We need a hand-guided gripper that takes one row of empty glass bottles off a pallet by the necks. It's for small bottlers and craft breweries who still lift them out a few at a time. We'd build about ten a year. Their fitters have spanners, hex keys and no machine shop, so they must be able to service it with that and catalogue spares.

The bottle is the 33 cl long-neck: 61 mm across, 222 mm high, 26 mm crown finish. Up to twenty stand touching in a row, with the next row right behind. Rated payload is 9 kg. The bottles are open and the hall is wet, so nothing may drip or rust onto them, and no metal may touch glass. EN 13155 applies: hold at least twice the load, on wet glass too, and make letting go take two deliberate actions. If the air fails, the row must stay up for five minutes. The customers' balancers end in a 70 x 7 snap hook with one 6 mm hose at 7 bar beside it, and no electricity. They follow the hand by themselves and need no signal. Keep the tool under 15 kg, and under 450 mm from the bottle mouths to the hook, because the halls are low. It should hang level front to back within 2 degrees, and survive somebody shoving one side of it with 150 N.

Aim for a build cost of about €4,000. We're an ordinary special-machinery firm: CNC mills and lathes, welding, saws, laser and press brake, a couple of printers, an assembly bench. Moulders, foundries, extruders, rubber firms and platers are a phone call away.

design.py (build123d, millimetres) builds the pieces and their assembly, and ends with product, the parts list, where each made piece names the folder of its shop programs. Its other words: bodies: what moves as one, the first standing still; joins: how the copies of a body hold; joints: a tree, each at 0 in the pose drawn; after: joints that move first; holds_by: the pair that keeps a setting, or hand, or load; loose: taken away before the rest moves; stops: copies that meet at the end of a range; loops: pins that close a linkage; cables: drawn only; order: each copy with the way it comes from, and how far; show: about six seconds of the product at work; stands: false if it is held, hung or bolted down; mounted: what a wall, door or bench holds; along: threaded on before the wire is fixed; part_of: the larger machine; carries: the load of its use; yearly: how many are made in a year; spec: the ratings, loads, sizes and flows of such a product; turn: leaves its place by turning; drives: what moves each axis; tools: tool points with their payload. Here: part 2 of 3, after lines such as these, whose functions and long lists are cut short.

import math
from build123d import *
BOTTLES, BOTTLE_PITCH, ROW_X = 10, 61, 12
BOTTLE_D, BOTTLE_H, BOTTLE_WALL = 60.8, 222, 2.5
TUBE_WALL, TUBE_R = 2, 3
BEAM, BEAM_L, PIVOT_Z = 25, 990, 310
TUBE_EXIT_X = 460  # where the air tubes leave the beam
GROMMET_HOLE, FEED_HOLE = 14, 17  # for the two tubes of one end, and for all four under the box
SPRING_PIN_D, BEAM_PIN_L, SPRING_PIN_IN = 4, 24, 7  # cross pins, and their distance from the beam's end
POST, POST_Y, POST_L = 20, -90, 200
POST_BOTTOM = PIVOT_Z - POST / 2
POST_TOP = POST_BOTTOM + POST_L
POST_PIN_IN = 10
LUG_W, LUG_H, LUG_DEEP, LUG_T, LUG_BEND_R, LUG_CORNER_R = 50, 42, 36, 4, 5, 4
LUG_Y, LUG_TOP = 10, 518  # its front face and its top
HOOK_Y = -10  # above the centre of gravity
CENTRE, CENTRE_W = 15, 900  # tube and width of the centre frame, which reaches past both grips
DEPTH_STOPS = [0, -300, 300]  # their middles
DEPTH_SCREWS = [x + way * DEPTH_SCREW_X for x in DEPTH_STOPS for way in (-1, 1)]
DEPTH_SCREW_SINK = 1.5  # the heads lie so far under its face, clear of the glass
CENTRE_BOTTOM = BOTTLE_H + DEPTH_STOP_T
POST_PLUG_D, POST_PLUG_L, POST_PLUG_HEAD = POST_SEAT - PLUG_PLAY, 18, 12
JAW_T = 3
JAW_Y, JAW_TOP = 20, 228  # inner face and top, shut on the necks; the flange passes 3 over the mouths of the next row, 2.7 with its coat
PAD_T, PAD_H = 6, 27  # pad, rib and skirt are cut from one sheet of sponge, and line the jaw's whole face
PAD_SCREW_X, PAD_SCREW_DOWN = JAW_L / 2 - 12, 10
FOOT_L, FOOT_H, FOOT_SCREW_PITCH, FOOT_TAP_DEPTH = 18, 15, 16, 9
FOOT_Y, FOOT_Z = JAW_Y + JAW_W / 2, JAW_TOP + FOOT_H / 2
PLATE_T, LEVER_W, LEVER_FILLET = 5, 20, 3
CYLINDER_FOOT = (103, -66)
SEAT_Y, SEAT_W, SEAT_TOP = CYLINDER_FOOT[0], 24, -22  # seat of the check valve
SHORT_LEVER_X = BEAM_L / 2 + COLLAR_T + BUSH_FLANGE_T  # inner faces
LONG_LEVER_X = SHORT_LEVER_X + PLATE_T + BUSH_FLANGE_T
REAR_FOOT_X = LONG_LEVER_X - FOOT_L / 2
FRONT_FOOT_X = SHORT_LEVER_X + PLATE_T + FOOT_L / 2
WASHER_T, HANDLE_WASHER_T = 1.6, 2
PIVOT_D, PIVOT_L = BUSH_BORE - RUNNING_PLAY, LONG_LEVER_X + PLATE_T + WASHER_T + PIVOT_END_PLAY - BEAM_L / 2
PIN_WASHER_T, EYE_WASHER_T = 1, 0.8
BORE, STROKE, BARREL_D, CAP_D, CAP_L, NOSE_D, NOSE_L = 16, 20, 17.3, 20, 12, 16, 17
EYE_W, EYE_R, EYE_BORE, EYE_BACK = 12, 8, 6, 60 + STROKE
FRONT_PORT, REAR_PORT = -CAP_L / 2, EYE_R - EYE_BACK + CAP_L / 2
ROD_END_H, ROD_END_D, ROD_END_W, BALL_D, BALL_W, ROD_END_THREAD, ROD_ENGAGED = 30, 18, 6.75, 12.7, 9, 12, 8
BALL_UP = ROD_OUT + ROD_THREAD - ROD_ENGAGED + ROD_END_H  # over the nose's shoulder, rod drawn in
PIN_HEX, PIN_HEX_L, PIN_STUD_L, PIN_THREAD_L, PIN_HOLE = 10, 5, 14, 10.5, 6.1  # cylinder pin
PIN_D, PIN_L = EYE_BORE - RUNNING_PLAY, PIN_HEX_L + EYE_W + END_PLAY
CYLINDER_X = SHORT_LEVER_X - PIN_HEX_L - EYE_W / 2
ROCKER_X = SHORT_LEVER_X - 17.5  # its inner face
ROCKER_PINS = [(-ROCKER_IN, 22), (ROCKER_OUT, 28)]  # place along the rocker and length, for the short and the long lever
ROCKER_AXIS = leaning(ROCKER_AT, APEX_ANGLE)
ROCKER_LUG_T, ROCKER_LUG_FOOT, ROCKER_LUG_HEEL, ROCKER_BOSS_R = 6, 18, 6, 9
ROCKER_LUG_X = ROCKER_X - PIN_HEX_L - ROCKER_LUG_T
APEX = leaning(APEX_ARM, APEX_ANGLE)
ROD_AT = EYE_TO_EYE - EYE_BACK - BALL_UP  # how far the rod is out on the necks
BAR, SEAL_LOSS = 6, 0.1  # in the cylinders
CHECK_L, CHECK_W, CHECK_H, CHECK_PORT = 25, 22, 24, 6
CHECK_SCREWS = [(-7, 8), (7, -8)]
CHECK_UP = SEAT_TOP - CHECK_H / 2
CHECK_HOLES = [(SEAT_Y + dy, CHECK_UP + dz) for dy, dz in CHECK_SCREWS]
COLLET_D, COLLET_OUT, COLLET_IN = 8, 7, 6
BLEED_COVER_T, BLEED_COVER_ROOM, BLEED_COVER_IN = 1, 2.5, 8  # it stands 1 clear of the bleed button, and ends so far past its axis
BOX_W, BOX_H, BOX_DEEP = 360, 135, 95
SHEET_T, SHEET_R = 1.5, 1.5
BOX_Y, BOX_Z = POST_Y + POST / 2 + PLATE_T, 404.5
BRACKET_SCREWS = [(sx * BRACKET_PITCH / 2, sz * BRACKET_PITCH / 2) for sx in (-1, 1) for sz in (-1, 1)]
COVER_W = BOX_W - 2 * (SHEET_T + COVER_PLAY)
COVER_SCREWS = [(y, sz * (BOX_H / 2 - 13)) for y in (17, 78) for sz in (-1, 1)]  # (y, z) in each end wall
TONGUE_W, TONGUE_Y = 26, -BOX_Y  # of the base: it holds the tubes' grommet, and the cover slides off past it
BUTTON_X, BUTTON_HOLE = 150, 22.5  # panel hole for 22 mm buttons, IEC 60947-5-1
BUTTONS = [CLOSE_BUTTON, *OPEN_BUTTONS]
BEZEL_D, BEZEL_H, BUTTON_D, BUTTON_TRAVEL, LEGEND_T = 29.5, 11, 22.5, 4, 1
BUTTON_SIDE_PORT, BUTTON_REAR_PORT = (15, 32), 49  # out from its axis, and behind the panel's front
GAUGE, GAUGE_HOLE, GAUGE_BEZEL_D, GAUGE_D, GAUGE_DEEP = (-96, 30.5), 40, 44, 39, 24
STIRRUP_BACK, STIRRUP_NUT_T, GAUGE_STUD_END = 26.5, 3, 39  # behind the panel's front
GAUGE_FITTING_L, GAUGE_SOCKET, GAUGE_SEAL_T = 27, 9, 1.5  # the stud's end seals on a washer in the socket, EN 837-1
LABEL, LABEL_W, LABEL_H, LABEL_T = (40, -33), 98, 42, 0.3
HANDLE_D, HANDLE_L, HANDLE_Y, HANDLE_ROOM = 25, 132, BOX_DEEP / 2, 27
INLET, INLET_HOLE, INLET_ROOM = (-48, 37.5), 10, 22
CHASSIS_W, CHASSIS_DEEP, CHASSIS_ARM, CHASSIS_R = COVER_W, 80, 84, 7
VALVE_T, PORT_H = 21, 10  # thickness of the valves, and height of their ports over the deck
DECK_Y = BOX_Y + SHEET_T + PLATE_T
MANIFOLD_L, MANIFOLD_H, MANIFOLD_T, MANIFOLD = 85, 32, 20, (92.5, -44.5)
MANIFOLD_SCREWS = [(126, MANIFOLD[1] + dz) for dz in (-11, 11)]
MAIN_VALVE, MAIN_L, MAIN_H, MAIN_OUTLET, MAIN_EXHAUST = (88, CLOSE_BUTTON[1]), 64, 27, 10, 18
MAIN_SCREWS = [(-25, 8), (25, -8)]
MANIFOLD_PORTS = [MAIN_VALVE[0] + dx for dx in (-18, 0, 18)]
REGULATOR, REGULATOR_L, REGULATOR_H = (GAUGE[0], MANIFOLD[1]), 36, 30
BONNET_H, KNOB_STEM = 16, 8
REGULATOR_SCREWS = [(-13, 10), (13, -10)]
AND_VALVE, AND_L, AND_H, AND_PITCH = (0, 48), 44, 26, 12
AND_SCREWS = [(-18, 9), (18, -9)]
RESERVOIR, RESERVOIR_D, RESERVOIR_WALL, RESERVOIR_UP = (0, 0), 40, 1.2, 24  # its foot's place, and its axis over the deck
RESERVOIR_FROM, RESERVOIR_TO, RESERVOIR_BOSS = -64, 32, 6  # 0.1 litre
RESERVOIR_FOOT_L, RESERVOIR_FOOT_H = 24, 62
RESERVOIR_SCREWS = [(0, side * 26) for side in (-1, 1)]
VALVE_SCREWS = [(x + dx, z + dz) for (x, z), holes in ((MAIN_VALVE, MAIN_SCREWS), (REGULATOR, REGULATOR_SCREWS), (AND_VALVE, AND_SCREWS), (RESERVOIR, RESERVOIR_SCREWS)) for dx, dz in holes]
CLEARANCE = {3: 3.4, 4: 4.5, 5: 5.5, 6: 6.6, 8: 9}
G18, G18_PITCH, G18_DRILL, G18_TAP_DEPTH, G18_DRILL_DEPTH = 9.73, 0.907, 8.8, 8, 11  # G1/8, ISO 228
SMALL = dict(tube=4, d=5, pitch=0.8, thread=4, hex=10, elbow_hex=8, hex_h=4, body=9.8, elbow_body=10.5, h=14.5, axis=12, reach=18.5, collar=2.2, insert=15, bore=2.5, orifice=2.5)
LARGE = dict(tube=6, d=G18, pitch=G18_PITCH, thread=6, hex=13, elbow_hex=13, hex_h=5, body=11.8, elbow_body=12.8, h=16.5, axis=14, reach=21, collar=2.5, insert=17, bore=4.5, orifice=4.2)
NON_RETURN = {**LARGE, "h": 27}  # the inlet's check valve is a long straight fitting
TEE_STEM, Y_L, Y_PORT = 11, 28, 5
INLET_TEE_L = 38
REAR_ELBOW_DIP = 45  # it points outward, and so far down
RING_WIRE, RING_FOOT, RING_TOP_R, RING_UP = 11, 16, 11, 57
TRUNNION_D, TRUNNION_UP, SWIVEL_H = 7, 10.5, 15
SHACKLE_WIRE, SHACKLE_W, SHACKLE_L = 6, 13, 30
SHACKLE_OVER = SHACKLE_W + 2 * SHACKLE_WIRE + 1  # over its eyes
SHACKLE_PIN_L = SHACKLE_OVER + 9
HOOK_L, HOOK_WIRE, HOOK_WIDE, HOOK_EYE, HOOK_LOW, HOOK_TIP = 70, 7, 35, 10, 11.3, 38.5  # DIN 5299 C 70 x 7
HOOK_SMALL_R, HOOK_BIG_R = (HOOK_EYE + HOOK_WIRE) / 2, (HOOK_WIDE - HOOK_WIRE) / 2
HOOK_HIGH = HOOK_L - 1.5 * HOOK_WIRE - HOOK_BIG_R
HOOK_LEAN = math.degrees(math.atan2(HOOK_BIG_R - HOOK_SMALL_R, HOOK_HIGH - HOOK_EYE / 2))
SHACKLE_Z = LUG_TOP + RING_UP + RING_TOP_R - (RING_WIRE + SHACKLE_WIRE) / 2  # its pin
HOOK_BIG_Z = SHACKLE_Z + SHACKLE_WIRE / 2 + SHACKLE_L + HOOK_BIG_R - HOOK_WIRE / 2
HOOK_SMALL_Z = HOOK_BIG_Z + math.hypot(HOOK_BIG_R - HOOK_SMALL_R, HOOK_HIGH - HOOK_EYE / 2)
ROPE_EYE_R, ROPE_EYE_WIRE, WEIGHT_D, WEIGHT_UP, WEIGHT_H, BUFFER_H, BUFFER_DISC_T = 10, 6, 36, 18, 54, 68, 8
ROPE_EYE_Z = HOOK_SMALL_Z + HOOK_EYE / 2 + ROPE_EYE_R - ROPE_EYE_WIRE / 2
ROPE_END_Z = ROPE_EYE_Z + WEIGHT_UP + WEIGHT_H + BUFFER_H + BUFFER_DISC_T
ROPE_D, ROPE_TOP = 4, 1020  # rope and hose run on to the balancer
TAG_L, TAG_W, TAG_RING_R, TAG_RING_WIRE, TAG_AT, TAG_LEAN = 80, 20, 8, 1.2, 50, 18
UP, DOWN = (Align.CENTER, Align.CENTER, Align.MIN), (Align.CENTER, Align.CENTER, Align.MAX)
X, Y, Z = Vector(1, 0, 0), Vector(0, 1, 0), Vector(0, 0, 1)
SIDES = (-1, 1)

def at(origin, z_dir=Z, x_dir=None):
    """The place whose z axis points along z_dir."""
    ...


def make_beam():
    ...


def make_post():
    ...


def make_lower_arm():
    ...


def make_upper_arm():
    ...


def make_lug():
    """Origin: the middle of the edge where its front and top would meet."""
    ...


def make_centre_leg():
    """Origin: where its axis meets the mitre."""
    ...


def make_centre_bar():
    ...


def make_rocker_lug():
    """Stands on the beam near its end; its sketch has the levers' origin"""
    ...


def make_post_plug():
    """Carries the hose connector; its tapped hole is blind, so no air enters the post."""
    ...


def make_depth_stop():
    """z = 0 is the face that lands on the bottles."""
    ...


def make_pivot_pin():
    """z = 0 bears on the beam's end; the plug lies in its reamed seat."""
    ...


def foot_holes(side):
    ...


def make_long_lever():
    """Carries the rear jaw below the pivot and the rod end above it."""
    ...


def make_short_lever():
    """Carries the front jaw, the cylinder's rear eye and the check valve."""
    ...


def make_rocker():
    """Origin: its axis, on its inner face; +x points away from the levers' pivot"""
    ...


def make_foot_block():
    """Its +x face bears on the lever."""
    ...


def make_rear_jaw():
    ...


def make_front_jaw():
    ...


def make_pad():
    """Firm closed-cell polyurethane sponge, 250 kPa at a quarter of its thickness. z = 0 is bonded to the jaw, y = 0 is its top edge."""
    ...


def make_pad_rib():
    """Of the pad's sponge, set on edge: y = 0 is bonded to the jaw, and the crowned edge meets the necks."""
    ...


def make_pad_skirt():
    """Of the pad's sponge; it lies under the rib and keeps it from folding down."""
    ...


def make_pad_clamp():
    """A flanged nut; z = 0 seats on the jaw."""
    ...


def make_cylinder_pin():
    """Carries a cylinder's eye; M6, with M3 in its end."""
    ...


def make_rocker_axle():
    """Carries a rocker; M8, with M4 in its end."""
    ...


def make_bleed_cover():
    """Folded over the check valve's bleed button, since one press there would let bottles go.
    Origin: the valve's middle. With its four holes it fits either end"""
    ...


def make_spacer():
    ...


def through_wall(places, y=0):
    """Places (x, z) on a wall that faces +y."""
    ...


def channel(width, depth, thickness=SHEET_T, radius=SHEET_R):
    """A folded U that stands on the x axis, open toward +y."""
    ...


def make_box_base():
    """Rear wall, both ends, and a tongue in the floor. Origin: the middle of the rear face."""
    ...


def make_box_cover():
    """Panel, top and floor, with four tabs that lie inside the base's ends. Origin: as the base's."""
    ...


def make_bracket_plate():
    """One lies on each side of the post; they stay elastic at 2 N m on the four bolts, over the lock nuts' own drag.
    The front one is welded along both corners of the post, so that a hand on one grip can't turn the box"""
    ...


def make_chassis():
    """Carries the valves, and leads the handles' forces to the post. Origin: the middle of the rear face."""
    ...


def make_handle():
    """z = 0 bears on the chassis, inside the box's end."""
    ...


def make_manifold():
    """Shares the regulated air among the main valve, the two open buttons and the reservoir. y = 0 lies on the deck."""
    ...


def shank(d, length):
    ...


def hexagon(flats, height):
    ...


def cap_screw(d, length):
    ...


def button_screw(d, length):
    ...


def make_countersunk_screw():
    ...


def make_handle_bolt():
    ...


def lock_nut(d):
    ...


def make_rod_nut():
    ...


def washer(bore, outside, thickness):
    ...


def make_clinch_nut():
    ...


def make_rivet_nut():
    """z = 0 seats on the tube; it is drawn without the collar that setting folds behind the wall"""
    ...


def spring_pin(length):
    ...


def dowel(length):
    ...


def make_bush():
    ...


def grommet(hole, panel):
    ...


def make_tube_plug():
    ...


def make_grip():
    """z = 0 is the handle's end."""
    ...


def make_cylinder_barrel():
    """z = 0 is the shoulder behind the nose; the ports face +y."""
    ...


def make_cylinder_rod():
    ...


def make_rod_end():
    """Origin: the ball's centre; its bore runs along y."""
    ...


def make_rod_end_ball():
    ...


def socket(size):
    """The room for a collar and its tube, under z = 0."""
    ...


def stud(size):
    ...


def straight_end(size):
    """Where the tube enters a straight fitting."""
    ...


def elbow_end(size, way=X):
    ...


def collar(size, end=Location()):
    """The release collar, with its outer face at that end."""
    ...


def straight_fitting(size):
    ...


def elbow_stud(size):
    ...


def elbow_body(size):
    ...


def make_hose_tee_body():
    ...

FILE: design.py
def make_plug_in_tee():
    """Origin: the middle of its run; the stem points to -z and plugs into a push-in port."""
    radius, leg = SMALL["elbow_body"] / 2, SMALL["reach"] - SMALL["collar"]
    with BuildPart() as tee:
        with Locations(at((0, 0, 0), X)):
            Cylinder(radius, 2 * leg)
        Cylinder(radius - 1, TEE_STEM - 2, align=DOWN)
        Cylinder(SMALL["tube"] / 2 + 0.1, TEE_STEM + SMALL["insert"], align=DOWN)
        with Locations(*[at(side * leg * X, side * X) for side in SIDES]):
            add(socket(SMALL), mode=Mode.SUBTRACT)
        with Locations(at((0, 0, 0), X)):
            Hole(SMALL["orifice"] / 2)
        Cylinder(1.1, TEE_STEM + SMALL["insert"], align=DOWN, mode=Mode.SUBTRACT)
    return tee.part


def make_y_fitting():
    top = Y_L - SMALL["collar"]
    with BuildPart() as body:
        with BuildSketch(Plane.XY.offset(SMALL["axis"] - 2)):
            SlotCenterToCenter(2 * Y_PORT, SMALL["body"])
        extrude(amount=top - SMALL["axis"] + 2)
        Cylinder(3.5, SMALL["axis"], align=UP)
        add(hexagon(SMALL["elbow_hex"], SMALL["hex_h"]))
        add(stud(SMALL))
        with Locations((0, 0, SMALL["axis"])):
            Box(2 * Y_PORT + 2, 3, 2, align=UP, mode=Mode.SUBTRACT)
            Cylinder(SMALL["orifice"] / 2, 2 * SMALL["axis"], align=DOWN, mode=Mode.SUBTRACT)
        with Locations(*[(side * Y_PORT, 0, top) for side in SIDES]):
            add(socket(SMALL), mode=Mode.SUBTRACT)
    return body.part


def make_exhaust_throttle():
    with BuildPart() as throttle:
        add(hexagon(8, 4))
        add(shank(5, 4))
        Cylinder(3.5, 11, align=UP)  # sintered silencer
        Cylinder(1.5, 16, align=UP)  # needle screw
        with Locations((0, 0, 16)):
            Cylinder(3, 3, align=UP)  # its knurled head
        with Locations((0, 0, 11)):
            add(hexagon(5.5, 2))  # its lock nut
        with Locations((0, 0, 8)):
            Cylinder(1.2, 12, align=DOWN, mode=Mode.SUBTRACT)
    return throttle.part


def make_check_valve():
    """Piloted check valve. Origin: its middle; ports 1 and 21 on top, port 2 underneath."""
    with BuildPart() as valve:
        Box(CHECK_L, CHECK_W, CHECK_H)
        chamfer(valve.edges().filter_by(Axis.X), 0.8)
        with Locations(at((0, CHECK_W / 2, 0), Y)):
            Cylinder(2, 1.5, align=UP)  # button that bleeds the trapped air
        with Locations(*[(side * CHECK_PORT, 0, CHECK_H / 2) for side in SIDES], (0, 0, -CHECK_H / 2)):
            Hole(COLLET_D / 2 - 0.5, COLLET_IN)
        with Locations(*[at((0, y, z), X) for y, z in CHECK_SCREWS]):
            Hole(CLEARANCE[3] / 2)
    return valve.part


def make_check_valve_port():
    with BuildPart() as port:
        Cylinder(COLLET_D / 2, COLLET_OUT, align=UP)
        chamfer(port.edges().group_by(Axis.Z)[-1], 0.6)
        Cylinder(COLLET_D / 2 - 0.5, COLLET_IN, align=DOWN)
        Hole(SMALL["tube"] / 2 + 0.1)
    return port.part


def valve_block(length, height, screws):
    """y = 0 lies on the deck."""
    with BuildPart() as block:
        Box(length, VALVE_T, height, align=(Align.CENTER, Align.MIN, Align.CENTER))
        fillet(block.edges().filter_by(Axis.Y), 1.5)
        with Locations(*through_wall(screws)):
            Hole(CLEARANCE[3] / 2)
    return block.part


MAIN_PORTS = [((0, PORT_H, -MAIN_H / 2), -Z),  # 1
              *[((side * MAIN_EXHAUST, PORT_H, -MAIN_H / 2), -Z) for side in SIDES],  # 5, 3
              *[((side * MAIN_OUTLET, VALVE_T, 0), Y) for side in SIDES],  # 4, 2
              *[((side * MAIN_L / 2, PORT_H, 0), side * X) for side in SIDES]]  # 12, 14
REGULATOR_PORTS = [((side * REGULATOR_L / 2, PORT_H, 0), side * X) for side in SIDES]
REGULATOR_GAUGE_PORT = ((0, PORT_H, REGULATOR_H / 2), Z)
AND_PORTS = [((k * AND_PITCH, VALVE_T + 3, 0), Y) for k in (-1, 0, 1)]  # both inputs, outlet
RESERVOIR_PORT = ((RESERVOIR_TO + RESERVOIR_BOSS, RESERVOIR_UP, 0), X)


def make_main_valve():
    with BuildPart() as valve:
        add(valve_block(MAIN_L, MAIN_H, MAIN_SCREWS))
        with Locations(*[at(*port) for port in MAIN_PORTS]):
            Hole(5 / 2, 6)  # M5
        with Locations(*[(side * (MAIN_L / 2 - 6), PORT_H, MAIN_H / 2) for side in SIDES]):
            Cylinder(2.5, 2, align=UP)  # manual overrides
    return valve.part


def make_regulator():
    with BuildPart() as regulator:
        add(valve_block(REGULATOR_L, REGULATOR_H, REGULATOR_SCREWS))
        with Locations(at((0, VALVE_T, 0), Y)):
            Cylinder(11, BONNET_H, align=UP)  # spring bonnet
            Cylinder(KNOB_STEM / 2, BONNET_H + KNOB_STEM, align=UP)
        with Locations(*[at(*port) for port in REGULATOR_PORTS]):
            Hole(G18 / 2, G18_TAP_DEPTH)
        with Locations(at(*REGULATOR_GAUGE_PORT)):
            Hole(5 / 2, 6)
    return regulator.part


def make_regulator_knob():
    with BuildPart() as knob:
        with BuildSketch():
            Circle(12)
            with PolarLocations(12.5, 12):
                Circle(1.5, mode=Mode.SUBTRACT)
        extrude(amount=18)
        Hole(KNOB_STEM / 2, KNOB_STEM)
    return knob.part


def make_and_valve():
    with BuildPart() as valve:
        add(valve_block(AND_L, AND_H, AND_SCREWS))
        with Locations(*[at(*port) for port in AND_PORTS]):
            Cylinder(COLLET_D / 2, 3, align=DOWN)
            Hole(SMALL["tube"] / 2 + 0.1, 11)
    return valve.part


def make_reservoir():
    """A small tank in its clamp foot. y = 0 lies on the deck."""
    middle = at(((RESERVOIR_FROM + RESERVOIR_TO) / 2, RESERVOIR_UP, 0), X)
    with BuildPart() as tank:
        with Locations(middle):
            Cylinder(RESERVOIR_D / 2, RESERVOIR_TO - RESERVOIR_FROM)
        fillet(tank.edges().filter_by(GeomType.CIRCLE), 3 * RESERVOIR_WALL)
        add(valve_block(RESERVOIR_FOOT_L, RESERVOIR_FOOT_H, RESERVOIR_SCREWS))
        with Locations(at(*RESERVOIR_PORT)):
            Cylinder(6, RESERVOIR_BOSS, align=DOWN)
            Hole(5 / 2, 2 * RESERVOIR_BOSS)  # M5
        with Locations(middle):
            Cylinder(RESERVOIR_D / 2 - RESERVOIR_WALL, RESERVOIR_TO - RESERVOIR_FROM - 6 * RESERVOIR_WALL, mode=Mode.SUBTRACT)
    return tank.part


INLET_AXIS = PLATE_T + PORT_H  # over the rear wall's inner face


def make_inlet_tee():
    """The elbow outside screws into it through the wall, with sealant in the thread. 6 mm tube at its side, 4 mm at its end."""
    leg = LARGE["reach"] - LARGE["collar"]
    top = INLET_TEE_L - SMALL["collar"]
    with BuildPart() as tee:
        add(hexagon(14, 8))
        Cylinder(6.8, INLET_AXIS + 8, align=UP)
        Cylinder(SMALL["body"] / 2, top, align=UP)
        with Locations(at((0, 0, INLET_AXIS), X)):
            Cylinder(LARGE["body"] / 2, leg, align=UP)
        with Locations(at((leg, 0, INLET_AXIS), X)):
            add(socket(LARGE), mode=Mode.SUBTRACT)
            Cylinder(1.9, leg, align=DOWN, mode=Mode.SUBTRACT)
        with Locations((0, 0, top)):
            add(socket(SMALL), mode=Mode.SUBTRACT)
            Hole(SMALL["orifice"] / 2)
        Cylinder(G18 / 2, 7, align=UP, mode=Mode.SUBTRACT)
        Cylinder(LARGE["orifice"] / 2, INLET_AXIS + 3, align=UP, mode=Mode.SUBTRACT)
    return tee.part


# ================================================================ Bought: panel; z = 0 is the panel's front


def make_button_barrel():
    with BuildPart() as barrel:
        with Locations((0, 0, LEGEND_T)):
            Cylinder(BEZEL_D / 2, BEZEL_H, align=UP)
            chamfer(barrel.edges().sort_by(Axis.Z)[-1], 2.2)
            Cylinder(22 / 2, 19, align=DOWN)
        with Locations((0, 0, LEGEND_T + 1)):
            Cylinder(BUTTON_D / 2 + 0.1, BEZEL_H, align=UP, mode=Mode.SUBTRACT)
    return barrel.part


def make_button():
    with BuildPart() as button:
        with Locations((0, 0, LEGEND_T + 1 + BUTTON_TRAVEL)):
            Cylinder(BUTTON_D / 2, BEZEL_H - BUTTON_TRAVEL, align=UP)
        fillet(button.edges().sort_by(Axis.Z)[-1], 0.8)
    return button.part


def make_button_nut():
    with BuildPart() as nut:
        with BuildSketch(Plane.XY.offset(-SHEET_T)):
            Circle(14)
            with PolarLocations(14, 12):
                Circle(1, mode=Mode.SUBTRACT)
            Circle(22 / 2, mode=Mode.SUBTRACT)
        extrude(amount=-5)
    return nut.part


def make_button_valve():
    with BuildPart() as valve:
        with BuildSketch(Plane.XY.offset(-12)):
            RectangleRounded(28, 36, 2)  # clips on the barrel
        extrude(amount=-10)
        with Locations((0, 0, -22)):
            Box(2 * BUTTON_SIDE_PORT[0] - 6, 30, BUTTON_REAR_PORT - 25, align=DOWN)
        with Locations((0, 0, -12)):
            Hole(22 / 2, 6)
        with Locations(at((BUTTON_SIDE_PORT[0], 0, -BUTTON_SIDE_PORT[1]), X), at((0, 0, -BUTTON_REAR_PORT), -Z)):
            Cylinder(COLLET_D / 2, 3, align=DOWN)
            Hole(SMALL["tube"] / 2 + 0.1, 11)
    return valve.part


def make_legend_plate():
    with BuildPart() as plate:
        with BuildSketch():
            with Locations((7.5, 0)):
                RectangleRounded(45, 30, 2)
            Circle(BUTTON_HOLE / 2, mode=Mode.SUBTRACT)
        extrude(amount=LEGEND_T)
        with Locations((22.5, 0, LEGEND_T)):
            Box(12, 27, 1, align=UP)  # label
    return plate.part


def make_rating_plate():
    with BuildPart() as plate:
        Box(LABEL_W, LABEL_H, LABEL_T, align=UP)
    return plate.part


def make_gauge_case():
    with BuildPart() as case:
        Cylinder(GAUGE_BEZEL_D / 2, 5, align=UP)
        fillet(case.edges().group_by(Axis.Z)[-1], 2.5)
        Cylinder(GAUGE_D / 2, GAUGE_DEEP, align=DOWN)
        add(shank(G18, GAUGE_STUD_END))
        with Locations((0, 0, 5)):
            Hole(GAUGE_D / 2 - 2, 4)
            Hole(1, 8)
        with Locations((0, 0, -GAUGE_STUD_END)):
            Hole(1, 10)
    return case.part


def make_gauge_dial():
    with BuildPart() as dial:
        with BuildSketch(Plane.XY.offset(1)):
            Circle(GAUGE_D / 2 - 2)
            Circle(1, mode=Mode.SUBTRACT)
            with PolarLocations(14.5, 11, -45, 270, endpoint=True):
                Rectangle(3.5, 0.7, mode=Mode.SUBTRACT)  # a tick for each bar
        extrude(amount=0.5)
    return dial.part


def make_gauge_pointer():
    with BuildPart() as pointer:
        with BuildSketch(Plane.XY.offset(1.5)):
            Circle(2)
            Polygon((-1, -5), (1, -5), (0.2, 14), (-0.2, 14), align=None, rotation=135 - 27 * BAR)
        extrude(amount=0.6)
        with Locations((0, 0, 1.5)):
            Cylinder(1, 4.5, align=DOWN)  # arbor
    return pointer.part


def make_gauge_window():
    with BuildPart() as window:
        with Locations((0, 0, 3.5)):
            Cylinder(GAUGE_D / 2 - 2, 1, align=UP)
    return window.part


def make_gauge_stirrup():
    with BuildPart() as stirrup:
        with BuildSketch(Plane.XZ.shift_origin((0, 0, -STIRRUP_BACK))):
            add(channel(GAUGE_BEZEL_D + 4, STIRRUP_BACK - SHEET_T))
        extrude(amount=8, both=True)
        Hole(INLET_HOLE / 2)
    return stirrup.part


def make_stirrup_nut():
    with BuildPart() as nut:
        add(hexagon(14, STIRRUP_NUT_T))
        Hole(G18 / 2)
    return nut.part


def make_gauge_fitting():
    top = GAUGE_FITTING_L - SMALL["collar"]
    with BuildPart() as body:
        Cylinder(SMALL["body"] / 2, top, align=UP)
        add(hexagon(13, 11))
        Cylinder(G18 / 2, GAUGE_SOCKET, align=UP, mode=Mode.SUBTRACT)
        Hole(SMALL["orifice"] / 2)
        with Locations((0, 0, top)):
            add(socket(SMALL), mode=Mode.SUBTRACT)
    return body.part


# ================================================================ Bought: suspension, and the load


def make_ring_stud():
    with BuildPart() as bolt:
        Cylinder(11, 3, align=UP)
        Cylinder(6, 18, align=UP)
        with Locations((0, 0, 18)):
            add(hexagon(15, 6))
        add(shank(8, 15))
    return bolt.part


def make_ring_swivel():
    with BuildPart() as swivel:
        with Locations((0, 0, TRUNNION_UP)):
            Cylinder(RING_FOOT - RING_WIRE / 2 - 0.6, SWIVEL_H - 0.1)
        with Locations(at((0, 0, TRUNNION_UP), X)):
            Cylinder(TRUNNION_D / 2, 2 * RING_FOOT + RING_WIRE + 1)
        Hole(6.05)
    return swivel.part


def make_lifting_ring():
    leg_l = RING_UP - TRUNNION_UP - TRUNNION_D / 2
    lean = math.degrees(math.asin((RING_FOOT - RING_TOP_R) / leg_l))
    with BuildPart() as ring:
        with BuildLine(Plane.XZ):
            bow = CenterArc((0, RING_UP), RING_TOP_R, lean, 180 - 2 * lean)
            leg = Line(bow @ 0 - (bow % 0) * leg_l, bow @ 0)
            Line(bow @ 1, bow @ 1 + (bow % 1) * leg_l)
        with BuildSketch(Plane(leg @ 0, z_dir=leg % 0)):
            Circle(RING_WIRE / 2)
        sweep()
        with Locations(*[at((side * RING_FOOT, 0, TRUNNION_UP), X) for side in SIDES]):
            Cylinder(TRUNNION_D, RING_WIRE + 1)
        with Locations(at((0, 0, TRUNNION_UP), X)):
            Hole(TRUNNION_D / 2 + 0.05)
    return ring.part


def make_shackle():
    """Origin: the middle of its pin, which runs along y."""
    radius, straight = (SHACKLE_W + SHACKLE_WIRE) / 2, SHACKLE_L + (SHACKLE_WIRE - SHACKLE_W) / 2
    with BuildPart() as shackle:
        with BuildLine(Plane.YZ):
            bow = CenterArc((0, straight), radius, 0, 180)
            Line((radius, 0), bow @ 0)
            Line(bow @ 1, (-radius, 0))
        with BuildSketch(Plane((0, radius, 0))):
            Circle(SHACKLE_WIRE / 2)
        sweep()
        with Locations(*[at((0, side * radius, 0), Y) for side in SIDES]):
            Cylinder(SHACKLE_WIRE, SHACKLE_WIRE + 1)
        with Locations(at((0, 0, 0), Y)):
            Hole(SHACKLE_WIRE / 2 + 0.1)
    return shackle.part


def make_shackle_pin():
    with BuildPart() as pin:
        add(hexagon(10, 4))
        add(shank(SHACKLE_WIRE, SHACKLE_PIN_L))
    return pin.part


def make_snap_hook():
    small, big, wire = HOOK_SMALL_R, HOOK_BIG_R, HOOK_WIRE
    turn = 180 + 2 * HOOK_LEAN
    with BuildPart() as hook:
        with BuildLine(Plane.XZ):  # from the gate's tip over the wide end, down the back and round to the rivet
            Line((small, HOOK_TIP), (small, HOOK_HIGH))
            top = CenterArc((small - big, HOOK_HIGH), big, 0, turn)
            end = CenterArc((0, HOOK_EYE / 2), small, turn, 360 - turn)
            Line(top @ 1, end @ 0)
            Line(end @ 1, (small, HOOK_LOW + wire / 2))
        with BuildSketch(Plane((small, 0, HOOK_LOW + wire / 2))):
            Circle(wire / 2)
        sweep()
        with Locations(*[(small, side * wire * 0.68, z) for side in SIDES for z in (HOOK_LOW + wire * 0.25, HOOK_TIP - wire * 0.1)]):
            Box(2 * wire, wire, 2 * wire, mode=Mode.SUBTRACT)  # both ends are flattened, to go into the gate's forks
        with Locations((small - 0.83 * wire, 0, HOOK_TIP + 0.45 * wire)):
            Box(2 * wire, wire, 0.44 * wire, mode=Mode.SUBTRACT)  # the notch that holds the gate's pin under load
        with Locations(at((small, 0, HOOK_LOW), Y)):
            Cylinder(0.175 * wire + 0.05, wire, mode=Mode.SUBTRACT)
    return hook.part


def make_snap_hook_gate():
    wire, span = HOOK_WIRE, HOOK_TIP - HOOK_LOW
    with BuildPart() as gate:
        with Locations((HOOK_SMALL_R, 0, HOOK_LOW)):
            with Locations((0, 0, -wire / 2)):
                Cylinder(wire / 2, span + 1.34 * wire, align=UP)
            Box(2 * wire, 0.4 * wire, 1.56 * wire, mode=Mode.SUBTRACT)  # fork round the rivet
            with Locations((0, 0, span - 0.15 * wire)):
                Box(2 * wire, 0.4 * wire, 2 * wire, align=UP, mode=Mode.SUBTRACT)  # fork round the hook's end
            with Locations(at((0, 0, 0), Y)):
                Cylinder(0.175 * wire, wire)  # rivet
            with Locations(at((0, 0, span + 0.45 * wire), Y)):
                Cylinder(0.15 * wire, wire * 0.95)  # pin that hooks into the notch
    return gate.part


def make_rope_eye():
    with BuildPart() as eye:
        with Locations(at((0, 0, 0), X)):
            Torus(ROPE_EYE_R, ROPE_EYE_WIRE / 2)
        with Locations((0, 0, ROPE_EYE_R)):
            Cylinder(ROPE_D, WEIGHT_UP - ROPE_EYE_R, align=UP)  # ferrule
    return eye.part


def make_rope_weight():
    with BuildPart() as weight:
        Cylinder(WEIGHT_D / 2, WEIGHT_H, align=UP)
        fillet(weight.edges().group_by(Axis.Z)[0], 12)
        chamfer(weight.edges().group_by(Axis.Z)[-1], 3)
        with Locations((0, 0, WEIGHT_H)):
            Hole(ROPE_D / 2 + 0.1, WEIGHT_H / 2)
    return weight.part


def make_rope_buffer():
    wire, coils = 5, 4
    with BuildPart() as spring:
        with BuildLine():
            coil = Helix((BUFFER_H - wire + 0.04) / coils, BUFFER_H - wire + 0.04, 12.5, center=(0, 0, wire / 2 - 0.02), cone_angle=3)
        with BuildSketch(Plane(coil @ 0, z_dir=coil % 0)):
            Circle(wire / 2)
        sweep(is_frenet=True)
    return spring.part


def make_rope_buffer_disc():
    with BuildPart() as disc:
        Cylinder(22, BUFFER_DISC_T, align=UP)
        fillet(disc.edges().filter_by(GeomType.CIRCLE), 2)
        Hole(ROPE_D / 2 + 0.1)
    return disc.part


def make_tag_ring():
    with BuildPart() as ring:
        Torus(TAG_RING_R, TAG_RING_WIRE / 2)
    return ring.part


def make_tag():
    """Origin: where its ring bears in the hole."""
    with BuildPart() as tag:
        with BuildSketch(Plane.XZ):
            with Locations((0, 5)):
                RectangleRounded(TAG_W, TAG_L, 4, align=(Align.CENTER, Align.MAX))
            with Locations((0, TAG_RING_WIRE / 2 - 2)):
                Circle(2, mode=Mode.SUBTRACT)
        extrude(amount=0.4, both=True)
    return tag.part


def make_bottle():
    """33 cl long-neck with a 26 mm crown finish."""
    r, top, wall = BOTTLE_D / 2, BOTTLE_H, BOTTLE_WALL
    with BuildPart() as bottle:
        with BuildSketch(Plane.XZ):
            with BuildLine():
                Polyline((0, 3 + 2 * wall), (0, 3), (r - 9, 3), (r - 8, 0), (r - 5, 0))
                RadiusArc((r - 5, 0), (r, 5), -5)
                Line((r, 5), (r, 122))
                Spline((r, 122), (25, 140), (16.5, 158), tangents=((0, 1), (-0.09, 1)))
                Line((16.5, 158), (12.5, top - 20))
                ThreePointArc((12.5, top - 20), (13.6, top - 13), (12.4, top - 6))
                ThreePointArc((12.4, top - 6), (13.2, top - 3), (11.5, top))
                Polyline((11.5, top), (8.5, top), (8.5, top - 20), (16.5 - wall, 157))
                Spline((16.5 - wall, 157), (25 - wall, 139), (r - wall, 122), tangents=((0.09, -1), (0, -1)))
                Polyline((r - wall, 122), (r - wall, 3 + 2 * wall), (0, 3 + 2 * wall))
            make_face()
        revolve(axis=Axis.Z)
    return bottle.part


# ================================================================ Places


def end_unit(side, x, place=(0, 0)):
    """A point of the left or right end unit, by its place in the levers' sketch."""
    return Vector(side * x, place[0], PIVOT_Z + place[1])


def plate_at(side, inner_x, thickness=PLATE_T):
    return at(end_unit(side, inner_x + (thickness if side < 0 else 0)), X)


def in_box(place, y):
    return Vector(place[0], y, BOX_Z + place[1])


def port_at(unit, port, x_dir=None):
    """Where a fitting sits on a unit on the deck."""
    return at(in_box(unit, DECK_Y) + Vector(port[0]), port[1], x_dir)


PANEL_Y, PORT_Y = BOX_Y + BOX_DEEP, DECK_Y + PORT_H
ROD_WAY = (end_unit(1, 0, APEX) - end_unit(1, 0, CYLINDER_FOOT)).normalized()
BARRELS = [at(end_unit(side, CYLINDER_X, CYLINDER_FOOT) + EYE_BACK * ROD_WAY, ROD_WAY) for side in SIDES]
ROD_ENDS = [barrel * Pos(0, 0, ROD_AT + BALL_UP) * Rot(0, 0, 90) for barrel in BARRELS]
FRONT_ELBOWS = [barrel * at((0, CAP_D / 2, FRONT_PORT), Y, Z) for barrel in BARRELS]
REAR_ELBOWS = [barrel * at((0, CAP_D / 2, REAR_PORT), Y, (side * X).rotate(Axis.Y, side * REAR_ELBOW_DIP)) for side, barrel in zip(SIDES, BARRELS)]
ROCKERS = [at(end_unit(side, ROCKER_X, ROCKER_AXIS), side * X, Vector(0, *ROCKER_AXIS)) for side in SIDES]
JAW_FACES = [at((0, way * JAW_Y, JAW_TOP), -way * Y, -way * X) for way in SIDES]  # y points down the face, z toward the necks
PAD_SCREWS = [face * Pos(side * PAD_SCREW_X, PAD_SCREW_DOWN, 0) for face in JAW_FACES for side in SIDES]
TEES = [barrel * Pos(0, CAP_D / 2 + SMALL["axis"], FRONT_PORT + SMALL["reach"] + TEE_STEM) for barrel in BARRELS]
TEE_ENDS = [[tee * at(way * SMALL["reach"] * X, way * X) for way in (-side, side)] for side, tee in zip(SIDES, TEES)]  # inner, outer
CHECK_VALVES = [end_unit(side, SHORT_LEVER_X + PLATE_T + CHECK_L / 2, (SEAT_Y, CHECK_UP)) for side in SIDES]
CHECK_PORTS = [[*[at(valve + (way * CHECK_PORT, 0, CHECK_H / 2)) for way in (-side, side)], at(valve - (0, 0, CHECK_H / 2), -Z)]
               for side, valve in zip(SIDES, CHECK_VALVES)]  # 1, 21, 2
HOSE_TEE = Pos(0, POST_Y, POST_TOP + POST_PLUG_HEAD)
INLET_ELBOW = at(in_box(INLET, BOX_Y), -Y, -X)
INLET_TEE = at(in_box(INLET, BOX_Y + SHEET_T), Y, -X)
INLET_TEE_ENDS = [INLET_TEE * at((LARGE["reach"], 0, INLET_AXIS), X), INLET_TEE * Pos(0, 0, INLET_TEE_L)]
INLET_VALVE = port_at(REGULATOR, REGULATOR_PORTS[0])
LARGE_FITTINGS = [port_at(REGULATOR, REGULATOR_PORTS[1]), port_at(MANIFOLD, ((-MANIFOLD_L / 2, PORT_H, 0), -X))]
SMALL_FITTINGS = [*[at(in_box((x, MANIFOLD[1]), DECK_Y + MANIFOLD_T), Y) for x in MANIFOLD_PORTS], port_at(REGULATOR, REGULATOR_GAUGE_PORT)]
BOX_ELBOWS = [port_at(MAIN_VALVE, MAIN_PORTS[5], Y), port_at(MAIN_VALVE, MAIN_PORTS[6], Z), port_at(MAIN_VALVE, MAIN_PORTS[0], Y),
              at(in_box((MAIN_VALVE[0], MANIFOLD[1] + MANIFOLD_H / 2), PORT_Y), Z, -X), port_at(RESERVOIR, RESERVOIR_PORT, Y)]
ELBOWS = [*FRONT_ELBOWS, *REAR_ELBOWS, *BOX_ELBOWS]
Y_FITTINGS = [port_at(MAIN_VALVE, port, Z) for port in MAIN_PORTS[3:5]]
Y_ENDS = [[fitting * Pos(-side * Y_PORT, 0, Y_L) for side in SIDES] for fitting in Y_FITTINGS]
BUTTON_PLACES = [at(in_box(place, PANEL_Y), Y, -math.copysign(1, place[0]) * X) for place in BUTTONS]
GAUGE_PLACE = at(in_box(GAUGE, PANEL_Y), Y, -X)
GAUGE_FITTING = GAUGE_PLACE * at((0, 0, GAUGE_SOCKET - GAUGE_SEAL_T - GAUGE_STUD_END), -Z)
SNAP_HOOK = Pos(0, HOOK_Y, HOOK_SMALL_Z) * Rot(0, 180 + HOOK_LEAN, 0) * Pos(0, 0, -HOOK_EYE / 2)
TAG_SEAT = Pos(0, HOOK_Y, HOOK_BIG_Z) * Rot(0, TAG_AT, 0)
TAG_RING_DOWN = HOOK_BIG_R + TAG_RING_R - (HOOK_WIRE + TAG_RING_WIRE) / 2

if __name__ == "__main__":
    centre_leg, rocker_lug, pivot_pin, bush = make_centre_leg(), make_rocker_lug(), make_pivot_pin(), make_bush()
    depth_stop, bleed_cover = make_depth_stop(), make_bleed_cover()
    long_lever, short_lever, foot_block, rocker = make_long_lever(), make_short_lever(), make_foot_block(), make_rocker()
    pad, pad_rib, pad_skirt, pad_clamp = make_pad(), make_pad_rib(), make_pad_skirt(), make_pad_clamp()
    rocker_axle, axle_nut = make_rocker_axle(), lock_nut(8)
    inner_pin, outer_pin = [Pos(place, 0, 0) * dowel(length) for place, length in ROCKER_PINS]
    cylinder_pin, spacer, bracket_plate, rivet_nut = make_cylinder_pin(), make_spacer(), make_bracket_plate(), make_rivet_nut()
    handle, grip, bottle, beam_grommet = make_handle(), make_grip(), make_bottle(), grommet(GROMMET_HOLE, TUBE_WALL)
    barrel, rod, rod_nut, rod_end, ball = make_cylinder_barrel(), make_cylinder_rod(), make_rod_nut(), make_rod_end(), make_rod_end_ball()
    check_valve, check_port, tee, y_fitting = make_check_valve(), make_check_valve_port(), make_plug_in_tee(), make_y_fitting()
    small_fitting, small_stud, small_elbow, small_collar = straight_fitting(SMALL), elbow_stud(SMALL), elbow_body(SMALL), collar(SMALL)
    large_fitting, large_stud, large_collar, throttle = straight_fitting(LARGE), elbow_stud(LARGE), collar(LARGE), make_exhaust_throttle()
    elbow_collar, small_fitting_collar, large_fitting_collar = collar(SMALL, elbow_end(SMALL)), collar(SMALL, straight_end(SMALL)), collar(LARGE, straight_end(LARGE))
    button_barrel, button, button_nut, button_valve, legend = make_button_barrel(), make_button(), make_button_nut(), make_button_valve(), make_legend_plate()
    nut, clinch_nut, beam_pin, depth_screw, handle_bolt = lock_nut(6), make_clinch_nut(), spring_pin(BEAM_PIN_L), make_countersunk_screw(), make_handle_bolt()
    foot_screw, check_screw, valve_screw = cap_screw(5, 12), cap_screw(3, 30), cap_screw(3, 25)
    jaw_bolt, apex_bolt, bracket_bolt = button_screw(6, 30), button_screw(6, 35), button_screw(6, 45)
    cover_screw, manifold_screw, pad_screw = button_screw(5, 8), button_screw(5, 16), button_screw(4, 6)
    pivot_washer, handle_washer = washer(8.4, 16, WASHER_T), washer(8.4, 24, HANDLE_WASHER_T)
    pin_washer, eye_washer, pin_screw, eye_screw = washer(4.3, 12, PIN_WASHER_T), washer(3.2, 9, EYE_WASHER_T), button_screw(4, 8), cap_screw(3, 8)
    feet = [Vector(side * x, way * FOOT_Y, FOOT_Z) for way, x in ((-1, REAR_FOOT_X), (1, FRONT_FOOT_X)) for side in SIDES]
    chassis_ends = [(side, Vector(side * CHASSIS_W / 2, BOX_Y + HANDLE_Y, BOX_Z)) for side in SIDES]

    assembly = Compound(children=[
        Pos(0, 0, PIVOT_Z) * make_beam(),  # Beam-1
        at((0, POST_Y + POST / 2, PIVOT_Z), Y) * make_lower_arm(),  # Lower arm-1
        Pos(0, POST_Y, POST_BOTTOM) * make_post(),  # Post-1
        at((0, POST_Y + POST / 2, POST_TOP - POST / 2), Y) * make_upper_arm(),  # Upper arm-1
        Pos(0, LUG_Y, LUG_TOP) * make_lug(),  # Lug-1
        *[at((side * (CENTRE_W - CENTRE) / 2, 0, CENTRE_BOTTOM + CENTRE / 2), Z, side * X) * centre_leg for side in SIDES],  # Centre leg
        Pos(0, 0, CENTRE_BOTTOM + CENTRE / 2) * make_centre_bar(),  # Centre bar-1
        *[plate_at(side, ROCKER_LUG_X, ROCKER_LUG_T) * rocker_lug for side in SIDES],  # Rocker lug
        *[at((x, 0, CENTRE_BOTTOM), -Z) * rivet_nut for x in DEPTH_SCREWS],  # Rivet nut
        *[Pos(x, 0, BOTTLE_H) * depth_stop for x in DEPTH_STOPS],  # Depth stop
        *[at((x, 0, BOTTLE_H + DEPTH_SCREW_SINK), -Z) * depth_screw for x in DEPTH_SCREWS],  # Depth stop screw
        Pos(0, POST_Y, POST_TOP) * make_post_plug(),  # Post plug-1
        at((POST / 2, POST_Y, POST_TOP - POST_PIN_IN), X) * spring_pin(POST),  # Post spring pin-1
        at((0, POST_Y, POST_BOTTOM), -Z) * make_tube_plug(),  # Tube end plug-1
        *[at((side * TUBE_EXIT_X, BEAM / 2, PIVOT_Z), Y) * beam_grommet for side in SIDES],  # Beam grommet
        Pos(0, 0, PIVOT_Z + BEAM / 2) * grommet(FEED_HOLE, TUBE_WALL),  # Feed grommet-1
        *[at(end_unit(side, BEAM_L / 2), side * X) * pivot_pin for side in SIDES],  # Pivot pin
        *[at(end_unit(side, BEAM_L / 2 - SPRING_PIN_IN, (BEAM_PIN_L / 2, 0)), Y) * beam_pin for side in SIDES],  # Beam spring pin
        *[at(end_unit(side, LONG_LEVER_X + PLATE_T), side * X) * pivot_washer for side in SIDES],  # Pivot washer
        *[at(end_unit(side, BEAM_L / 2 + PIVOT_L), side * X) * pin_washer for side in SIDES],  # Pin washer
        *[at(end_unit(side, BEAM_L / 2 + PIVOT_L + PIN_WASHER_T), side * X) * pin_screw for side in SIDES],  # Pin screw
        *[place * rocker for place in ROCKERS],  # Rocker
        *[place * inner_pin for place in ROCKERS],  # Inner rocker pin
        *[place * outer_pin for place in ROCKERS],  # Outer rocker pin

        *[plate_at(side, LONG_LEVER_X) * long_lever for side in SIDES],  # Long lever
        *[plate_at(side, SHORT_LEVER_X) * short_lever for side in SIDES],  # Short lever
        *[at(end_unit(side, x), -side * X) * bush for x in (LONG_LEVER_X, SHORT_LEVER_X) for side in SIDES],  # Bush
        *[at(foot, Z, -math.copysign(1, foot.X * foot.Y) * X) * foot_block for foot in feet],  # Foot block
        *[at(end_unit(side, LONG_LEVER_X + PLATE_T, hole), side * X) * foot_screw for side in SIDES for hole in foot_holes(-1)],  # Foot screw
        *[at(end_unit(side, SHORT_LEVER_X, hole), -side * X) * foot_screw for side in SIDES for hole in foot_holes(1)],  # Foot screw
        at((0, -JAW_Y, JAW_TOP), -Z, X) * make_rear_jaw(),  # Rear jaw-1
        at((0, JAW_Y, JAW_TOP), -Z, -X) * make_front_jaw(),  # Front jaw-1
        *[face * pad for face in JAW_FACES],  # Pad
        *[face * at((0, PAD_H + PAD_T, 0), -Y) * pad_rib for face in JAW_FACES],  # Pad rib
        *[face * Pos(0, PAD_H + PAD_T, 0) * pad_skirt for face in JAW_FACES],  # Pad skirt
        *[place * pad_clamp for place in PAD_SCREWS],  # Pad clamp
        *[place * at((0, 0, -JAW_T), -Z) * pad_screw for place in PAD_SCREWS],  # Pad screw
        *[at(foot - (0, 0, FOOT_H / 2 + JAW_T), -Z) * jaw_bolt for foot in feet],  # Jaw bolt
        *[Pos(foot + (0, 0, FOOT_H / 2)) * nut for foot in feet],  # Jaw nut
        *[at(end_unit(side, SHORT_LEVER_X, CYLINDER_FOOT), -side * X) * cylinder_pin for side in SIDES],  # Cylinder pin
        *[at(end_unit(side, SHORT_LEVER_X + PLATE_T, CYLINDER_FOOT), side * X) * nut for side in SIDES],  # Cylinder pin nut
        *[at(end_unit(side, SHORT_LEVER_X - PIN_L, CYLINDER_FOOT), -side * X) * eye_washer for side in SIDES],  # Eye washer
        *[at(end_unit(side, SHORT_LEVER_X - PIN_L - EYE_WASHER_T, CYLINDER_FOOT), -side * X) * eye_screw for side in SIDES],  # Eye screw
        *[place * Pos(0, 0, -PIN_HEX_L) * rocker_axle for place in ROCKERS],  # Rocker axle
        *[place * at((0, 0, ROCKER_LUG_X - ROCKER_X), -Z) * axle_nut for place in ROCKERS],  # Rocker axle nut
        *[place * Pos(0, 0, PIN_L - PIN_HEX_L) * pin_washer for place in ROCKERS],  # Pin washer
        *[place * Pos(0, 0, PIN_L - PIN_HEX_L + PIN_WASHER_T) * pin_screw for place in ROCKERS],  # Pin screw
        *[place * barrel for place in BARRELS],  # Cylinder barrel
        *[place * Pos(0, 0, ROD_AT) * rod for place in BARRELS],  # Cylinder rod
        *[place * at((0, 0, -ROD_END_H), -Z) * rod_nut for place in ROD_ENDS],  # Rod nut
        *[place * rod_end for place in ROD_ENDS],  # Rod end
        *[place * ball for place in ROD_ENDS],  # Rod end ball
        *[at(end_unit(side, LONG_LEVER_X, APEX), -side * X) * spacer for side in SIDES],  # Spacer
        *[at(end_unit(side, LONG_LEVER_X + PLATE_T, APEX), side * X) * apex_bolt for side in SIDES],  # Apex bolt
        *[at(end_unit(side, CYLINDER_X - BALL_W / 2, APEX), -side * X) * nut for side in SIDES],  # Apex nut
        *[place * small_stud for place in ELBOWS],  # Elbow stud
        *[place * small_elbow for place in ELBOWS],  # Elbow body
        *[place * elbow_collar for place in ELBOWS],  # Elbow collar
        *[place * tee for place in TEES],  # Plug-in tee
        *[place * small_collar for ends in TEE_ENDS for place in ends],  # Tee collar
        *[Pos(place) * check_valve for place in CHECK_VALVES],  # Check valve
        *[place * check_port for ports in CHECK_PORTS for place in ports],  # Check valve port
        *[at(valve, side * Z, side * X) * bleed_cover for side, valve in zip(SIDES, CHECK_VALVES)],  # Bleed cover
        *[at(end_unit(side, SHORT_LEVER_X + PLATE_T + CHECK_L + BLEED_COVER_T, hole), side * X) * check_screw for side in SIDES for hole in CHECK_HOLES],  # Check valve screw
        Pos(0, BOX_Y, BOX_Z) * make_box_base(),  # Box base-1
        Pos(0, BOX_Y, BOX_Z) * make_box_cover(),  # Box cover-1
        *[at((0, POST_Y + way * POST / 2, BOX_Z), way * Y) * bracket_plate for way in (1, -1)],  # Bracket plate
        *[at(in_box(place, POST_Y - POST / 2 - PLATE_T), -Y) * bracket_bolt for place in BRACKET_SCREWS],  # Bracket bolt
        *[at(in_box(place, DECK_Y), Y) * nut for place in BRACKET_SCREWS],  # Bracket nut
        *[at((side * (COVER_W / 2 - SHEET_T), BOX_Y + y, BOX_Z + z), -side * X) * clinch_nut for side in SIDES for y, z in COVER_SCREWS],  # Clinch nut
        *[at((side * BOX_W / 2, BOX_Y + y, BOX_Z + z), side * X) * cover_screw for side in SIDES for y, z in COVER_SCREWS],  # Cover screw
        at((0, BOX_Y + TONGUE_Y, BOX_Z - BOX_H / 2), -Z) * grommet(FEED_HOLE, SHEET_T),  # Box grommet-1
        *[at(end, side * X) * handle for side, end in chassis_ends],  # Handle
        *[at(end + side * HANDLE_L * X, side * X) * grip for side, end in chassis_ends],  # Grip
        *[at(end - side * PLATE_T * X, -side * X) * handle_washer for side, end in chassis_ends],  # Handle washer
        *[at(end - side * (PLATE_T + HANDLE_WASHER_T) * X, -side * X) * handle_bolt for side, end in chassis_ends],  # Handle bolt
        Pos(0, BOX_Y + SHEET_T, BOX_Z) * make_chassis(),  # Chassis-1
        Pos(in_box(MANIFOLD, DECK_Y)) * make_manifold(),  # Manifold-1
        *[at(in_box(place, BOX_Y), -Y) * manifold_screw for place in MANIFOLD_SCREWS],  # Manifold screw
        Pos(in_box(MAIN_VALVE, DECK_Y)) * make_main_valve(),  # Main valve-1
        Pos(in_box(REGULATOR, DECK_Y)) * make_regulator(),  # Regulator-1
        at(in_box(REGULATOR, DECK_Y + VALVE_T + BONNET_H), Y) * make_regulator_knob(),  # Regulator knob-1
        Pos(in_box(AND_VALVE, DECK_Y)) * make_and_valve(),  # AND valve-1
        Pos(in_box(RESERVOIR, DECK_Y)) * make_reservoir(),  # Reservoir-1
        *[at(in_box(place, DECK_Y + VALVE_T), Y) * valve_screw for place in VALVE_SCREWS],  # Valve screw
        *[port_at(MAIN_VALVE, port) * throttle for port in MAIN_PORTS[1:3]],  # Exhaust throttle
        *[place * y_fitting for place in Y_FITTINGS],  # Y fitting
        *[place * small_collar for ends in Y_ENDS for place in ends],  # Y fitting collar
        *[place * small_fitting for place in SMALL_FITTINGS],  # Small fitting
        *[place * small_fitting_collar for place in SMALL_FITTINGS],  # Small fitting collar
        *[place * large_fitting for place in LARGE_FITTINGS],  # Large fitting
        *[place * large_fitting_collar for place in LARGE_FITTINGS],  # Large fitting collar
        INLET_VALVE * straight_fitting(NON_RETURN),  # Inlet valve-1
        INLET_VALVE * straight_end(NON_RETURN) * large_collar,  # Inlet valve collar-1
        INLET_TEE * make_inlet_tee(),  # Inlet tee-1
        INLET_TEE_ENDS[0] * large_collar,  # Inlet tee side collar-1
        INLET_TEE_ENDS[1] * small_collar,  # Inlet tee end collar-1
        INLET_ELBOW * large_stud,  # Inlet elbow stud-1
        INLET_ELBOW * elbow_body(LARGE),  # Inlet elbow body-1
        INLET_ELBOW * collar(LARGE, elbow_end(LARGE)),  # Inlet elbow collar-1
        HOSE_TEE * large_stud,  # Hose tee stud-1
        HOSE_TEE * make_hose_tee_body(),  # Hose tee body-1
        *[HOSE_TEE * elbow_end(LARGE, side * X) * large_collar for side in SIDES],  # Hose tee collar
        *[place * legend for place in BUTTON_PLACES],  # Legend plate
        *[place * button_barrel for place in BUTTON_PLACES],  # Button barrel
        BUTTON_PLACES[0] * button,  # Close button-1
        *[place * button for place in BUTTON_PLACES[1:]],  # Open button
        *[place * button_nut for place in BUTTON_PLACES],  # Button nut
        *[place * button_valve for place in BUTTON_PLACES],  # Button valve
        at(in_box(LABEL, PANEL_Y), Y) * make_rating_plate(),  # Rating plate-1
        GAUGE_PLACE * make_gauge_case(),  # Gauge case-1
        GAUGE_PLACE * make_gauge_dial(),  # Gauge dial-1
        GAUGE_PLACE * make_gauge_pointer(),  # Gauge pointer-1
        GAUGE_PLACE * make_gauge_window(),  # Gauge window-1
        GAUGE_PLACE * make_gauge_stirrup(),  # Gauge stirrup-1
        GAUGE_PLACE * at((0, 0, -STIRRUP_BACK), -Z) * make_stirrup_nut(),  # Stirrup nut-1
        GAUGE_FITTING * Pos(0, 0, GAUGE_SOCKET - GAUGE_SEAL_T) * washer(4.2, 8, GAUGE_SEAL_T),  # Gauge seal-1
        GAUGE_FITTING * make_gauge_fitting(),  # Gauge fitting-1
        GAUGE_FITTING * Pos(0, 0, GAUGE_FITTING_L) * small_collar,  # Gauge fitting collar-1
        Pos(0, HOOK_Y, LUG_TOP) * make_ring_stud(),  # Ring stud-1
        at((0, HOOK_Y, LUG_TOP - LUG_T), -Z) * lock_nut(8),  # Ring nut-1
        Pos(0, HOOK_Y, LUG_TOP) * make_lifting_ring(),  # Lifting ring-1
        Pos(0, HOOK_Y, LUG_TOP) * make_ring_swivel(),  # Ring swivel-1
        Pos(0, HOOK_Y, SHACKLE_Z) * make_shackle(),  # Shackle-1
        at((0, HOOK_Y + SHACKLE_OVER / 2, SHACKLE_Z), Y) * make_shackle_pin(),  # Shackle pin-1
        at((0, HOOK_Y - SHACKLE_OVER / 2, SHACKLE_Z), -Y) * nut,  # Shackle nut-1
        SNAP_HOOK * make_snap_hook(),  # Snap hook-1
        SNAP_HOOK * make_snap_hook_gate(),  # Snap hook gate-1
        TAG_SEAT * at((0, 0, -TAG_RING_DOWN), X) * make_tag_ring(),  # Tag ring-1
        TAG_SEAT * Pos(0, 0, -TAG_RING_DOWN - TAG_RING_R) * Rot(0, TAG_LEAN - TAG_AT, 0) * make_tag(),  # Inspection tag-1
        Pos(0, HOOK_Y, ROPE_EYE_Z) * make_rope_eye(),  # Rope eye-1
        Pos(0, HOOK_Y, ROPE_EYE_Z + WEIGHT_UP) * make_rope_weight(),  # Rope weight-1
        Pos(0, HOOK_Y, ROPE_EYE_Z + WEIGHT_UP + WEIGHT_H) * make_rope_buffer(),  # Rope buffer-1
        Pos(0, HOOK_Y, ROPE_END_Z - BUFFER_DISC_T) * make_rope_buffer_disc(),  # Rope buffer disc-1
        *[Pos(ROW_X + (k - (BOTTLES - 1) / 2) * BOTTLE_PITCH, 0, 0) * bottle for k in range(BOTTLES)],  # Bottle
    ])


# ================================================================ Product


def copies(name, *numbers):
    return [f"{name}-{n}" for n in numbers]


def first(count, *names):
    return [f"{name}-{n}" for name in names for n in range(1, count + 1)]


def made(name, material="stainless steel 304", finish="stainless steel"):
    return {name: {"folder": name.lower().replace(" ", "_"), "material": material, "finish": finish}}


def bought(name, material, finish, grams, *threads, **more):
    return {"bought": name, "material": material, "finish": finish, "grams": grams, **({"threads": list(threads)} if threads else {}), **more}


def standard(name):
    return {"bought": name, "finish": "stainless steel"}


def male(d, pitch, z0, z1):
    return {"male": True, "d": d, "pitch": pitch, "from": [0, 0, z0], "to": [0, 0, z1]}


def female(d, pitch, mouth, outward, depth):
    return {"male": False, "d": d, "pitch": pitch, "from": list(mouth), "to": list(Vector(mouth) - depth * outward)}


def put(names, way=None, travel=40):
    return {"put": [names] if isinstance(names, str) else names, **({"from": list(way), "travel": travel} if way is not None else {})}


def group(name, way, travel, *steps):
    return [{"group": name, "steps": list(steps)}, put("@" + name, way, travel)]


def fitted(kind, number, place):
    """A push-in fitting is screwed into its port."""
    return put([f"{kind}-{number}", f"{kind} collar-{number}"], Plane(place).z_dir, 10)


def elbow(number, way):
    return put([f"Elbow {part}-{number}" for part in ("stud", "body", "collar")], way)


def mouth(body, place, inward=False):
    """A tube's end in the port at that place."""
    way = Plane(place).z_dir
    return [body, list(place.position), list(-way if inward else way)]


def routed(points, radius):
    """A tube on the frame along straight runs, with a bend at each corner."""
    points = [Vector(point) for point in points]
    ways = [(b - a).normalized() for a, b in zip(points, points[1:])]
    through = [(points[0], ways[0])]
    for corner, before, after in zip(points[1:-1], ways, ways[1:]):
        half = math.radians(before.get_angle(after)) / 2
        back = radius * math.tan(half)
        middle = corner + (after - before).normalized() * radius * (1 / math.cos(half) - 1)
        through += [(corner - back * before, before), (middle, (before + after).normalized()), (corner + back * after, after)]
    through.append((points[-1], ways[-1]))
    return [["frame", list(point), list(way)] for point, way in through]


def tube(d, colour, through):
    return {"d": d, "finish": f"{colour} plastic", "through": through}
